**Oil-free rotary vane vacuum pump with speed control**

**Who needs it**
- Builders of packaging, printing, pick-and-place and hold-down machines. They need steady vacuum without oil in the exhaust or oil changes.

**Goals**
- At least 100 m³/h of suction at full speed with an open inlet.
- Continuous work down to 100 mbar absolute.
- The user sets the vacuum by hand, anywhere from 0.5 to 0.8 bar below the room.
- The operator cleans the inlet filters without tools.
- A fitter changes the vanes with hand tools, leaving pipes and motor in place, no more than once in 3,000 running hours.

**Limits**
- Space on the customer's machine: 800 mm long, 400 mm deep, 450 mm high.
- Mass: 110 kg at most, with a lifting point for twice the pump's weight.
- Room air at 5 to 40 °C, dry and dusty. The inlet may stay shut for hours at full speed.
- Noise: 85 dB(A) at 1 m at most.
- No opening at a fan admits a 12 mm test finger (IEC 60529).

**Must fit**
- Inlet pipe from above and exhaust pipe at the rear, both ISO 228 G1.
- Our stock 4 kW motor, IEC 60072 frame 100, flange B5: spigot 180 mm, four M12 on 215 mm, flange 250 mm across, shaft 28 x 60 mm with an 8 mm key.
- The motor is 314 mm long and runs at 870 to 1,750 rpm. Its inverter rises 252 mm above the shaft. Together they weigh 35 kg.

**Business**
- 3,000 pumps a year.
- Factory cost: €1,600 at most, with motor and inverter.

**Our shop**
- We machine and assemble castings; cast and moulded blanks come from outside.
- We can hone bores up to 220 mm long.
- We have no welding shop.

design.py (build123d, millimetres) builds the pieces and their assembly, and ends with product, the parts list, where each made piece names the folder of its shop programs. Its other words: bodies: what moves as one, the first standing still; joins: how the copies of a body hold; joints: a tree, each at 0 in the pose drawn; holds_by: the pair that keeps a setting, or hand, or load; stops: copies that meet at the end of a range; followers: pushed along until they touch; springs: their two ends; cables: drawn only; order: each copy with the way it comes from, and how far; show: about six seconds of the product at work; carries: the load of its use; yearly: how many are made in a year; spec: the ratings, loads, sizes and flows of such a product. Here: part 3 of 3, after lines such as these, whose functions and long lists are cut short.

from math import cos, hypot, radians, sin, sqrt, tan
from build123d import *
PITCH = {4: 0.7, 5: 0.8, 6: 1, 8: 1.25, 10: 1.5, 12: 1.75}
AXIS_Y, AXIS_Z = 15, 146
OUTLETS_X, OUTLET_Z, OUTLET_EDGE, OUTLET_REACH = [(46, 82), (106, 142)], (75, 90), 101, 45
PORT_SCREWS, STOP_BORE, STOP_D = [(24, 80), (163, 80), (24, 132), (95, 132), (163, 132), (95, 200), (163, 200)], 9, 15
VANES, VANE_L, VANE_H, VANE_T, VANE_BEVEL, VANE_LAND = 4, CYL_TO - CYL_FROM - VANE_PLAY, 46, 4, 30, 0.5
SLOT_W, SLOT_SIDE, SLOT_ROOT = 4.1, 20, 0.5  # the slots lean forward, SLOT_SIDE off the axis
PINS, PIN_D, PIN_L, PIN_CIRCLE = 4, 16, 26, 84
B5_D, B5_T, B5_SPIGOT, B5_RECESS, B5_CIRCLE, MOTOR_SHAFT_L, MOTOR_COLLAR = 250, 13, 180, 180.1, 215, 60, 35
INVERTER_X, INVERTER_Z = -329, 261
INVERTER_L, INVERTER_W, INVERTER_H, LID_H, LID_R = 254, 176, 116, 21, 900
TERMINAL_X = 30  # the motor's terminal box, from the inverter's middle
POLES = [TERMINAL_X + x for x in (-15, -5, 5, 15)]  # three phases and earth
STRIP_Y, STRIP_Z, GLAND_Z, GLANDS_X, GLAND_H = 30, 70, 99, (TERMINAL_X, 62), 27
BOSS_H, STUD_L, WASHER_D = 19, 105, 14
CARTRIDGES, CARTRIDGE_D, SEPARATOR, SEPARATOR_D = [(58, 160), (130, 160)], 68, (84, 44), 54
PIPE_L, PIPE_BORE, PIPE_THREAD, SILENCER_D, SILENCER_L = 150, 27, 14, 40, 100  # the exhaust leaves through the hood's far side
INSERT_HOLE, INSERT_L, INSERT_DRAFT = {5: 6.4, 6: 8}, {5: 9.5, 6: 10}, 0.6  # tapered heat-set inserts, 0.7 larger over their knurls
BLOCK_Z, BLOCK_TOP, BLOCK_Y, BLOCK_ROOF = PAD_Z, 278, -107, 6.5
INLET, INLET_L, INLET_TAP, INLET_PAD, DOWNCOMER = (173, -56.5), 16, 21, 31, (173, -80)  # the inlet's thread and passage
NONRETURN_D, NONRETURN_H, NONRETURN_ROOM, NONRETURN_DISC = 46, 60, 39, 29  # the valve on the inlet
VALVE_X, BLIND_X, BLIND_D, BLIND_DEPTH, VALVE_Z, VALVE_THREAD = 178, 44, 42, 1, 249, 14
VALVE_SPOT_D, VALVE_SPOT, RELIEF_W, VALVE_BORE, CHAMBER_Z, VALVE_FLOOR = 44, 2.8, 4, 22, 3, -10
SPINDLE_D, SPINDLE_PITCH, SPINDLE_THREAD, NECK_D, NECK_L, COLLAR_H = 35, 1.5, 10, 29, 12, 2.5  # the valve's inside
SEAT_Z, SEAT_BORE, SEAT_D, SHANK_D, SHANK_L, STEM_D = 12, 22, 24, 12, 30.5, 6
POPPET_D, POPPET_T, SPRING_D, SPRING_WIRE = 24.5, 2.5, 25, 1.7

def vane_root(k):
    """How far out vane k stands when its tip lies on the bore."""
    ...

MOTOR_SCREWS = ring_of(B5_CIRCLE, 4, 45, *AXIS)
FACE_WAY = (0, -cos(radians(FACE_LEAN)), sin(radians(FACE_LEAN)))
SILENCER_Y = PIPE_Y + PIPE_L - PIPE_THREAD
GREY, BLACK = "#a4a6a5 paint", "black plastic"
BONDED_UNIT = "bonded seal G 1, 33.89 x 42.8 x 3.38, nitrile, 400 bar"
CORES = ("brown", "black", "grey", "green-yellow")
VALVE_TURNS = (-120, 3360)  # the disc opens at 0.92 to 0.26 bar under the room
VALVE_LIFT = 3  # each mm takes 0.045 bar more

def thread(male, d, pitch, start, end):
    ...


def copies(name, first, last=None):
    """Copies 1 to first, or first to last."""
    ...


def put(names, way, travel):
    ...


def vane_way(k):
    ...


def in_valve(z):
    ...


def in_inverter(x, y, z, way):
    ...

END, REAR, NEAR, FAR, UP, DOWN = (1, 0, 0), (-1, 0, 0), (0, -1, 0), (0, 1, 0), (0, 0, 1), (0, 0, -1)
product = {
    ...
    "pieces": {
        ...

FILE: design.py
        "Shim": {"bought": "shim ring 30 x 42 x 0.5, steel, DIN 988", "material": "steel DC01", "finish": "bright steel", "grams": 2.7},
        "Stop washer": {"bought": "shim ring 9 x 15 x 1.6, steel, DIN 988", "material": "steel DC01", "finish": "bright steel", "grams": 1.4},
        "Bonded seal ring": {"bought": BONDED_UNIT, "material": "zinc steel", "finish": "zinc steel", "grams": 9.4},
        "Bonded seal lip": {"bought": BONDED_UNIT, "material": "rubber NBR", "finish": "black rubber", "grams": 0.8},
        "Key": {"bought": "parallel key DIN6885 A 8 x 7 x 32, steel C45", "material": "steel C45", "finish": "bright steel", "grams": 13},
        "Rivet": {"bought": "RIVET 3x4", "finish": GREY},
        "Sealing washer": {"bought": "rubber washer 6.2 x 14 x 2, NBR, 70 Shore A", "material": "rubber NBR", "finish": "black rubber", "grams": 0.3},
        **{name: {"bought": f"knurled heat-set insert M{m} x {INSERT_L[m]}, for a hole of {INSERT_HOLE[m]}", "material": "brass C360", "finish": "brass", "grams": grams,
                  "threads": [thread(False, m, PITCH[m], (0, 0, 0), (0, 0, -INSERT_L[m]))]} for name, m, grams in (("Knob insert", 6, 1.9), ("Hood insert", 5, 1))},
        **{name: {"bought": size, "finish": "bright steel"} for name, size in {"Dowel": "ISO2338 6x20", "Coupling pin": "ISO2338 16x26", "Sleeve pin": "ISO2338 4x8"}.items()},
        **{name: {"bought": size, "finish": "zinc steel"} for name, size in {
            "Cover screw": "ISO4017 M8x25", "Cap screw": "ISO7380 M5x16", "Shaft end screw": "ISO10642 M6x16", "Set screw": "ISO4026 M6x8",
            "Housing screw": "ISO4762 M8x20", "Motor screw": "ISO4017 M12x30", "Motor washer": "ISO7089 M12", "Inverter screw": "ISO4762 M5x16",
            "Fan hood screw": "ISO4762 M5x75", "Back panel screw": "ISO4762 M5x12", "Port screw": "ISO4762 M8x16", "Lower cover screw": "ISO4762 M6x20",
            "Stud": f"ROD M6x{STUD_L}", "Block screw": "ISO4762 M5x65", "Cylinder hood screw": "ISO7380 M5x12",
            "End hood screw": "ISO4762 M5x25"}.items()},
    },
    "bodies": {
        "frame": ["Cylinder-1"],
        "rotor": ["Rotor-1", "Key-1", "Fan-1", "Coupling disc-1", "Motor hub-1", "Set screw-1", "Motor shaft-1", *copies("Coupling pin", 2 * PINS),
                  "Shim-1", "Bearing inner ring-1", "Roller bearing inner ring-1", "Clamping disc-1", "Retaining disc-1", *copies("Shaft end screw", 2)],
        **{f"vane {k}": [f"Vane-{k}"] for k in range(1, VANES + 1)},
        "spindle": ["Valve spindle-1", "Valve cap-1"],
        "disc": ["Valve disc-1"],
    },
    "joins": [
        *[[dowel, "Cylinder-1", "press"] for dowel in copies("Dowel", 4)],
        *[[dowel, "Fan housing-1", "press"] for dowel in copies("Dowel", 5, 6)],
        ["Shaft seal-1", "Drive cover-1", "press"], ["Shaft seal-2", "Service cover-1", "press"],
        ["Bearing inner ring-1", "Rotor-1", "press"], ["Roller bearing inner ring-1", "Rotor-1", "press"], ["Roller bearing outer ring-1", "Service cover-1", "press"],
        *[[peg, "Fan-1", "press"] for peg in copies("Coupling pin", PINS)],
        *[[peg, "Motor hub-1", "press"] for peg in copies("Coupling pin", PINS + 1, 2 * PINS)],
        *[[stop, "Port gasket-1", "press"] for stop in copies("Stop washer", len(PORT_SCREWS))],
        *[[f"Knob insert-{k}", f"Knob-{k}", "press"] for k in range(1, 5)],  # melted in, on their knurls
        *[[copy, "Cylinder hood-1", "press"] for copy in copies("Hood insert", 4)],  # melted in too
        *[["Coupling disc-1", peg, "press"] for peg in copies("Coupling pin", 2 * PINS)],  # pushed on by hand; the rubber flexes a little under torque
        *[[element, "Filter housing-1", "press"] for element in (*copies("Filter cartridge", 2), "Dust separator-1")],  # pushed on a spigot and held by the cover
        *[[peg, "Valve base-1", "press"] for peg in copies("Sleeve pin", 2)],
        ["Valve cap-1", "Valve spindle-1", "press"],  # on a knurl
        # Threadlocker, on what turns with the shaft, must not turn with a knob, or clamps something soft
        ["Set screw-1", "Motor hub-1", "glue"], *[[copy, "Rotor-1", "glue"] for copy in copies("Shaft end screw", 2)],
        *[[copy, "Filter housing-1", "glue"] for copy in copies("Stud", 4)],
        ["Exhaust pipe-1", "Filter housing-1", "glue"],  # pipe sealant
        ["Non-return valve-1", "Connection block-1", "glue"],  # pipe sealant too
        *[[copy, "Cylinder-1", "glue"] for copy in copies("Cylinder hood screw", 2)],
    ],
    "joints": [
        {"name": "shaft", "type": "hinge", "on": "frame", "moves": "rotor", "at": [0, AXIS_Y, AXIS_Z], "axis": REAR},
        # The bore sets each vane's stroke of 19; the range is the slot's room, and its load is centrifugal force
        *[{"name": f"slide {k + 1}", "type": "slide", "on": "rotor", "moves": f"vane {k + 1}", "at": [0, AXIS_Y, AXIS_Z], "axis": vane_way(k),
           "range": [SLOT_ROOT - vane_root(k), SLOT_ROOT + 21 - vane_root(k)], "holds_by": "load"} for k in range(VANES)],
        {"name": "setting", "type": "screw", "on": "frame", "moves": "spindle", "at": in_valve(0), "axis": FACE_WAY, "pitch": SPINDLE_PITCH, "range": VALVE_TURNS,
         "holds_by": ["Valve spindle-1", "Valve base-1"]},
        # The lift has no stop: it ends where the spring balances the vacuum
        {"name": "bleed", "type": "slide", "on": "spindle", "moves": "disc", "at": in_valve(SEAT_Z), "axis": FACE_WAY, "range": [-VALVE_LIFT, 0], "holds_by": "load"},
    ],
    "stops": [
        {"joint": "setting", "at": VALVE_TURNS[0], "between": ["Valve cap-1", "Valve sleeve-1"]},
        {"joint": "setting", "at": VALVE_TURNS[1], "between": ["Valve spindle-1", "Valve sleeve-1"]},
        {"joint": "bleed", "at": 0, "between": ["Valve disc-1", "Valve spindle-1"]},
    ],
    "followers": [{"joint": f"slide {k}", "between": [f"Vane-{k}", "Cylinder-1"], "toward": 1} for k in range(1, VANES + 1)],  # thrown out by centrifugal force, with no spring
    "cables": [  # the inverter joins the two earth terminals and its case; the mains fuse is in the building's board
        *[{"d": 3, "finish": f"{colour} plastic", "through": [in_inverter(x, 0, -10, UP), in_inverter(x, 0, 20, UP), in_inverter(x, -STRIP_Y, STRIP_Z - 14, UP)]} for x, colour in zip(POLES, CORES)],
        *[{"d": 3, "finish": f"{colour} plastic", "through": [in_inverter(TERMINAL_X + (x - TERMINAL_X) / 4, 50, GLAND_Z, NEAR), in_inverter(x, STRIP_Y, STRIP_Z, DOWN)]} for x, colour in zip(POLES, CORES)],
        {"d": 11, "finish": "black rubber", "through": [in_inverter(TERMINAL_X, 50, GLAND_Z, FAR), in_inverter(TERMINAL_X, INVERTER_W / 2 + GLAND_H, GLAND_Z, FAR),
                                                       in_inverter(TERMINAL_X - 20, 160, 30, DOWN), in_inverter(TERMINAL_X - 60, 160, 6 - INVERTER_Z, DOWN)]},  # mains lead
    ],
    "springs": [{"copy": "Valve spring-1", "from": ["frame", in_valve(VALVE_FLOOR)], "to": ["disc", in_valve(SEAT_Z - POPPET_T)]}],
    "order": [
        put("Cylinder-1", UP, 0),
        put(copies("Dowel", 2), REAR, 20), put(copies("Dowel", 3, 4), END, 20),
        {"group": "rotor", "steps": [put("Rotor-1", UP, 0), put("Roller bearing inner ring-1", END, 30), put("Retaining disc-1", END, 20), put("Shaft end screw-2", END, 30)]},
        put("@rotor", END, 300),
        put(copies("Vane", VANES), END, 250),
        {"group": "drive cover", "steps": [put("Drive cover-1", UP, 0), put("Shaft seal-1", REAR, 40)]},
        put("@drive cover", REAR, 100), put(copies("Cover screw", 6), REAR, 40),
        put("Shim-1", REAR, 90), put(["Bearing inner ring-1", "Bearing outer ring-1"], REAR, 90), put("Drive cap-1", REAR, 60), put(copies("Cap screw", 3), REAR, 60),
        {"group": "service cover", "steps": [put("Service cover-1", UP, 0), put("Shaft seal-2", END, 40), put("Roller bearing outer ring-1", END, 30),
                                             put("Service cap-1", END, 20), put(copies("Cap screw", 4, 6), END, 20)]},
        put("@service cover", END, 60), put(copies("Cover screw", 7, 12), END, 40),
        put("Key-1", FAR, 20),
        put("Fan housing-1", REAR, 120), put(copies("Housing screw", 6), REAR, 130), put(copies("Dowel", 5, 6), REAR, 20),
        {"group": "fan", "steps": [put("Fan-1", UP, 0), put(copies("Coupling pin", PINS), REAR, 30)]},
        put("@fan", REAR, 130), put("Clamping disc-1", REAR, 80), put("Shaft end screw-1", REAR, 90), put("Coupling disc-1", REAR, 80),
        put("Motor flange-1", REAR, 40), put(copies("Housing screw", 7, 11), REAR, 60),
        {"group": "motor", "steps": [put(["Motor-1", "Motor cowl-1", "Motor shaft-1"], UP, 0), put("Motor hub-1", END, 70), put("Set screw-1", FAR, 20), put(copies("Coupling pin", PINS + 1, 2 * PINS), END, 30)]},
        put("@motor", REAR, 130),
        *[{"put": [f"{name}-{k}"], "path": [[-out, 0, 0], [0, 120 if y > AXIS_Y else -120, 0]]}
          for name, out in (("Motor washer", 10), ("Motor screw", 34)) for k, (y, _) in enumerate(MOTOR_SCREWS, 1)],
        {"group": "port gasket", "steps": [put("Port gasket-1", UP, 0), put(copies("Stop washer", len(PORT_SCREWS)), NEAR, 20)]},
        put("@port gasket", NEAR, 20),
        {"group": "filter housing", "steps": [put("Filter housing-1", UP, 0), put("Exhaust pipe-1", FAR, 30), put(copies("Stud", 4), NEAR, 90)]},
        put("@filter housing", NEAR, 260), put(copies("Port screw", len(PORT_SCREWS)), NEAR, 110),
        put("Block gasket-1", UP, 90), put("Connection block-1", UP, 90), put(copies("Block screw", 4), UP, 80),
        put([*copies("Filter cartridge", 2), "Dust separator-1"], NEAR, 120), put(["Cover gasket-1", "Lower cover gasket-1"], NEAR, 50),
        put("Lower cover-1", NEAR, 40), put(copies("Lower cover screw", 2), NEAR, 40),
        put("Filter cover-1", NEAR, 50), put(copies("Sealing washer", 4), NEAR, 20),
        *[step for k in range(1, 5) for step in ({"group": f"knob {k}", "steps": [put(f"Knob-{k}", UP, 0), put(f"Knob insert-{k}", FAR, 20)]}, put(f"@knob {k}", NEAR, 20))],
        put(["Bonded seal ring-1", "Bonded seal lip-1"], FACE_WAY, 20),
        *[put(f"{name}-1", FACE_WAY, 80) for name in ("Valve base", "Valve spring", "Valve disc", "Valve spindle", "Valve sleeve")],
        put("Sleeve pin-1", END, 30), put("Sleeve pin-2", REAR, 30), put("Valve cap-1", FACE_WAY, 30),
        {"group": "fan hood", "steps": [put("Fan hood-1", UP, 0), put("Mesh-1", FAR, 90), put(copies("Rivet", 6), NEAR, 20)]},
        put("@fan hood", NEAR, 120), put(copies("Fan hood screw", 4), NEAR, 90),
        {"group": "back panel", "steps": [put("Back panel-1", UP, 0), put("Mesh-2", NEAR, 30), put(copies("Rivet", 7, 12), FAR, 20)]},
        put("@back panel", FAR, 30), put(copies("Back panel screw", 4), FAR, 20),
        {"group": "hood", "steps": [put("Cylinder hood-1", UP, 0), put(copies("Hood insert", 4), END, 20)]},
        put("@hood", END, 240), put(copies("Cylinder hood screw", 2), FAR, 20), put("Blow-off silencer-1", FAR, 110),
        put("End hood-1", END, 40), put(copies("End hood screw", 4), END, 40),
        put("Non-return valve-1", UP, 60), put("Eye bolt-1", UP, 40),
        *[put([f"{name} stud-{k}", f"{name}-{k}", f"{name} socket-{k}"], DOWN, 30) for name in ("Foot", "Rear foot") for k in (1, 2)],
        put("Inverter-1", UP, 60), put(copies("Inverter screw", 4), UP, 140), put("Inverter lid-1", UP, 30),
    ],
    "carries": [{"on": ["Connection block-1"], "newtons": 200}],
    "spec": {
        "size": [709, 353, 398], "grams": 97000,
        "volts": 400, "watts": 4000, "rpm": 1750, "mbar": 100, "range_c": [5, 40],
        "mates": [["Non-return valve-1", "G1", [*INLET, BLOCK_TOP + NONRETURN_H], list(UP)], ["Blow-off silencer-1", "G1", [SEPARATOR[0], SILENCER_Y + SILENCER_L, SEPARATOR[1]], list(FAR)],
                  ["Motor flange-1", f"PCD {B5_CIRCLE}"]],
        "vacuum": ["Connection block-1", "Filter housing-1", "Filter cover-1", "Cylinder-1", "Drive cover-1", "Service cover-1"],
        "work": [{"drive": "setting", "by": "finger", "out": "setting", "travel": VALVE_TURNS[1] - VALVE_TURNS[0]}],
        "loads": [{"joint": "shaft", "newton_metres": 27}, {"on": "Eye bolt-1", "newtons": 2150, "way": list(UP)}],
        "flows": [  # inlet to filters, filters to bore, bore to dust separator through two slots, separator to the outside, and the valve's bleed
            {"of": "air", "bar": -0.9, "in": [*INLET, BLOCK_TOP - 5], "out": [CARTRIDGES[1][0] + 45, -100, CARTRIDGES[1][1]], "bore": 25},
            {"of": "air", "bar": -0.9, "in": [CARTRIDGES[1][0], -100, CARTRIDGES[1][1]], "out": [CARTRIDGES[1][0], -38, CARTRIDGES[1][1]], "bore": 25},
            {"of": "air", "bar": 0.1, "in": [sum(OUTLETS_X[1]) / 2, -30, sum(OUTLET_Z) / 2], "out": [130, -100, SEPARATOR[1]], "bore": OUTLET_Z[1] - OUTLET_Z[0] - 1},
            {"of": "air", "bar": 0.1, "in": [SEPARATOR[0], -100, SEPARATOR[1]], "out": [SEPARATOR[0], SILENCER_Y + SILENCER_L - 5, SEPARATOR[1]], "bore": 25},
            {"of": "air", "bar": -0.9, "in": in_valve(SEAT_Z + 6), "out": in_valve(-VALVE_THREAD), "open": {"bleed": -VALVE_LIFT}, "shut": {"bleed": 0}},
        ],
    },
    "show": [
        {"move": {"shaft": 720}, "seconds": 2.5, "steady": True},
        {"move": {"setting": 1800, "shaft": 1080}, "seconds": 1.5},
        {"move": {"bleed": -VALVE_LIFT, "shaft": 1440}, "seconds": 1},
        {"move": {"bleed": 0, "setting": 0, "shaft": 1800}, "seconds": 1.5},
    ],
}
